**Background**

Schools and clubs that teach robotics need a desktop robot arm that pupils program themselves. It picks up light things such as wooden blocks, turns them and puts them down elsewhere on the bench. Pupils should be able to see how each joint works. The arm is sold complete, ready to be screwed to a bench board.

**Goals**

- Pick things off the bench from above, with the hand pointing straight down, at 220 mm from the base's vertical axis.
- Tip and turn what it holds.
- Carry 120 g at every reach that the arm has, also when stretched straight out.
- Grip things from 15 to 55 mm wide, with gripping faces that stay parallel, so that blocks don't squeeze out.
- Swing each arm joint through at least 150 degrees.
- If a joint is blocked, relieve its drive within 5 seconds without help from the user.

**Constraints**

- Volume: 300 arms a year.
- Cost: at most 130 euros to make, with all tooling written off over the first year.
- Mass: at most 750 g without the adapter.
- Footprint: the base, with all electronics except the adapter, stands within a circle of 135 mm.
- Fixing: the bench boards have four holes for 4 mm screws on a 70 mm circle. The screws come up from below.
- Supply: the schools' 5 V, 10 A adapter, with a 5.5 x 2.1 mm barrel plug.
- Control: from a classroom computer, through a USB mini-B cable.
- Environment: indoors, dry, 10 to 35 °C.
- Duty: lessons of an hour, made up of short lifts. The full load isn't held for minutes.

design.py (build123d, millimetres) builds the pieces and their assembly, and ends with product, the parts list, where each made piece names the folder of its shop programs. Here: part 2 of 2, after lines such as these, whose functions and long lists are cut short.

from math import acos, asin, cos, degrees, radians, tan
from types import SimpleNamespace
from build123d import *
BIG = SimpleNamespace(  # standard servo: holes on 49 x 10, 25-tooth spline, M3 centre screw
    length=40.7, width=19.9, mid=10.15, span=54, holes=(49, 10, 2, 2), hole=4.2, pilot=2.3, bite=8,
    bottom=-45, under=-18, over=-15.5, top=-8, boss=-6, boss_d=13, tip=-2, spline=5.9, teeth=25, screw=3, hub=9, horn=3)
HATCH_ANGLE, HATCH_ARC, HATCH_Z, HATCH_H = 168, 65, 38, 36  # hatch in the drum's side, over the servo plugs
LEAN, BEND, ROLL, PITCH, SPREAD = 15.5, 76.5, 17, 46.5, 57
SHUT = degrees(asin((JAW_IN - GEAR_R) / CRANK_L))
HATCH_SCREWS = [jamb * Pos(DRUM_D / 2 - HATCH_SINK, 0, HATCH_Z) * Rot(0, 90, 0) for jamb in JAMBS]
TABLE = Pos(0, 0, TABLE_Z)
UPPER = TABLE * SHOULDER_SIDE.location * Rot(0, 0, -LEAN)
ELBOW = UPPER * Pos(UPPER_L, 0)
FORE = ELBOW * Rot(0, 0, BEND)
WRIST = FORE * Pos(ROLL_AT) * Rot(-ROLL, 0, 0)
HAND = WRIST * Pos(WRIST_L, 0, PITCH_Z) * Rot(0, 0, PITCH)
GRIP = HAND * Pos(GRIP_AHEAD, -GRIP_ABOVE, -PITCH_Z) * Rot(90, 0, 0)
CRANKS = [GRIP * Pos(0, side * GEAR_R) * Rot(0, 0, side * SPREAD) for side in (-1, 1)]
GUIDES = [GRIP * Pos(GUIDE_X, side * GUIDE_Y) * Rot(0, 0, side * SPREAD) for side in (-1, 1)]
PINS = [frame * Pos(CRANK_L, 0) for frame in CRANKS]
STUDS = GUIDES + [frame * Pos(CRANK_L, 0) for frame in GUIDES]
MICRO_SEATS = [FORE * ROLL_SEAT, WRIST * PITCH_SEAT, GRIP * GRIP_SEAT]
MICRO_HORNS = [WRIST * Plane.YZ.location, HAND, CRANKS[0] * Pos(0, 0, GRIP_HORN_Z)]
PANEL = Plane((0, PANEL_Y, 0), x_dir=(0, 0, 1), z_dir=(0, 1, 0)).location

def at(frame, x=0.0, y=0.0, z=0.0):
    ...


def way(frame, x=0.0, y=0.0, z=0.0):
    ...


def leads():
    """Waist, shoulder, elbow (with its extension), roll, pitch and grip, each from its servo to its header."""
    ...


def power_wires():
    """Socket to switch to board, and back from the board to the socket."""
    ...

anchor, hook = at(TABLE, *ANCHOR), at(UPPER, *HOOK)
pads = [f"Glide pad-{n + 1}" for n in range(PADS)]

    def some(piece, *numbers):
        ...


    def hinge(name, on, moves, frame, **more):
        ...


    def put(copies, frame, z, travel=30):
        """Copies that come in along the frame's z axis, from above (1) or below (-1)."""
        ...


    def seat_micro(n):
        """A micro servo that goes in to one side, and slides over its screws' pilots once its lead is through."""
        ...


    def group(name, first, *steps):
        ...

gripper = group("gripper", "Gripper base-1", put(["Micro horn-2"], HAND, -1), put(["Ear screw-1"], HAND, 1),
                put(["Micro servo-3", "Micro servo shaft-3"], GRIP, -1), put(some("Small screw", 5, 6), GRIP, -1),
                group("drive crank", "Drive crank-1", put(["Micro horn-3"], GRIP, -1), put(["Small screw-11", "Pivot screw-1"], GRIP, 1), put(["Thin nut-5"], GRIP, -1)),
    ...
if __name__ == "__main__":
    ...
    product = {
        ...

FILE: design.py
        "joints": [
            hinge("waist", "base", "turntable", TABLE, range=[-90, 90], holds_by=["Servo-1", "Servo shaft-1"]),
            # With the arm folded, the gripper would meet the bench before the shoulder's end, so it is straightened first
            hinge("shoulder", "turntable", "upper arm", UPPER, range=[LEAN - 90, LEAN + 90], after={"elbow": -BEND, "pitch": -PITCH}, holds_by=["Servo-2", "Servo shaft-2"]),
            hinge("elbow", "upper arm", "forearm", ELBOW, range=[-70 - BEND, 110 - BEND], holds_by=["Servo-3", "Servo shaft-3"]),
            hinge("wrist roll", "forearm", "wrist", MICRO_HORNS[0], range=[ROLL - 90, ROLL + 90], holds_by=["Micro servo-1", "Micro servo shaft-1"]),
            hinge("pitch", "wrist", "hand", HAND, range=[-90 - PITCH, 90 - PITCH], holds_by=["Micro servo-2", "Micro servo shaft-2"]),
            hinge("grip", "hand", "drive crank", CRANKS[0], range=[SPREAD - 90, SPREAD - SHUT], holds_by=["Micro servo-3", "Micro servo shaft-3"]),
            hinge("idle", "hand", "idle crank", CRANKS[1]),
            *[hinge(f"finger {n}", body, f"finger {n}", PINS[n - 1]) for n, body in ((1, "drive crank"), (2, "idle crank"))],
            *[hinge(f"guide {n}", "hand", f"guide {n}", GUIDES[n - 1]) for n in (1, 2)],
        ],
        "loops": [{"between": [f"guide {n}", f"finger {n}"], "at": at(STUDS[n + 1]), "axis": way(GRIP, z=1)} for n in (1, 2)],
        "couples": [{"follows": "idle", "drive": "grip", "ratio": -1, "between": ["Idle crank-1", "Drive crank-1"]}],
        # The jaws open to 64 and close until they meet; the servo can be driven on past that, to take up the play and squeeze
        "stops": [{"joint": "grip", "at": SPREAD - SHUT, "between": ["Finger-1", "Finger-2"]}],
        "springs": [{"copy": "Band-1", "from": ["turntable", anchor], "to": ["upper arm", hook]}],
        "cables": leads() + power_wires(),
        "order": [
            {"put": ["Base-1"]},
            put(["Power socket-1"], PANEL, 1),
            {"put": ["Socket nut-1"], "path": [(0, -16, 0), (0, 0, 65)]},
            put(["Switch-1"], PANEL, 1),
            put(["Control board-1"], TABLE, 1, 65),
            put(some("Short screw", 1, 2, 3), TABLE, 1, 65),
            {"put": ["Servo-1", "Servo shaft-1"], "path": [(BIG.width + 1, 0, 0), (0, 0, 50)]},
            put(some("Servo screw", 1, 2, 3, 4), TABLE, 1),
            group("arm", "Upper arm-1", put(some("Round horn", 2, 3), UPPER, -1), put(some("Long screw", 1, 2), UPPER, 1), put(some("Small screw", 8, 9), UPPER, -1),
                  group("forearm", "Forearm-1", put(["Servo-3", "Servo shaft-3"], FORE, -1, 40), put(some("Servo screw", 9, 10, 11, 12), FORE, -1, 40),
                        seat_micro(1), put(some("Small screw", 1, 2), MICRO_SEATS[0], 1)),
                  put(["@forearm"], FORE, -1), put(["Centre screw-2"], ELBOW, 1),
                  group("wrist", "Wrist housing-1", put(["Micro horn-1"], MICRO_HORNS[0], -1), put(some("Short screw", 4, 5), MICRO_HORNS[0], -1)),
                  put(["@wrist"], MICRO_HORNS[0], 1), {"put": ["Roll centre screw-1"], "path": [way(WRIST, x=14), way(WRIST, z=20)]},
                  seat_micro(2), put(some("Small screw", 3, 4), HAND, 1),
                  gripper, put(["@gripper"], HAND, 1, 60), put(["Pitch centre screw-1"], HAND, 1)),
            group("turntable", "Turntable-1", put(["Round horn-1"], TABLE, -1), put(["Small screw-10"], TABLE, 1, 70), put(["Small screw-7"], TABLE, -1), put(pads, TABLE, -1)),
            put(["@turntable"], TABLE, 1),
            put(["Waist centre screw-1"], TABLE, 1, 70),
            put(["Servo-2", "Servo shaft-2"], UPPER, -1),
            put(some("Servo screw", 5, 6, 7, 8), UPPER, -1, 40),
            put(["@arm"], UPPER, 1, 60),
            put(["Centre screw-1"], UPPER, 1),
            {"put": ["Band-1"], "in_place": "tied"},
            put(["Extension plug-1"], UPPER, 1),
            # The leads go down the turntable's slot, and are plugged in and tied through the open hatch
            {"put": ["Cable tie-1"], "in_place": "tied"},
            {"put": ["Hatch-1"], "from": way(Rot(0, 0, HATCH_ANGLE), x=1), "travel": 30},
            *[put([f"Small screw-{n}"], place, 1) for n, place in zip((12, 13), HATCH_SCREWS)],
        ],
        "show": [
            {"move": {"waist": -35, "shoulder": 50, "elbow": 10, "wrist roll": ROLL, "pitch": -15, "grip": SPREAD - 90}, "seconds": 1.6},
            {"move": {"grip": SPREAD - SHUT - 5}, "seconds": 0.8},
            {"move": {"waist": 10, "shoulder": 5, "elbow": -15, "pitch": -30}, "seconds": 1.2},
            {"move": {"waist": 60, "shoulder": 45, "elbow": 10, "wrist roll": ROLL + 60, "pitch": -15}, "seconds": 1.3},
            {"move": {"grip": 0}, "seconds": 0.6},
            {"move": {"waist": 0, "shoulder": 0, "elbow": 0, "wrist roll": 0, "pitch": 0}, "seconds": 1.2},
        ],
        "carries": [{"on": some("Finger", 1, 2), "newtons": 1.5}],
        "stands": False,
        "mounted": ["Base-1"],
        "spec": {"volts": 5, "watts": 25, "loads": [{"joint": joint, "newton_metres": torque} for joint, torque in (
            ("shoulder", 1.15), ("elbow", 0.74), ("wrist roll", 0.3), ("pitch", 0.3), ("grip", 0.3))]},
    }
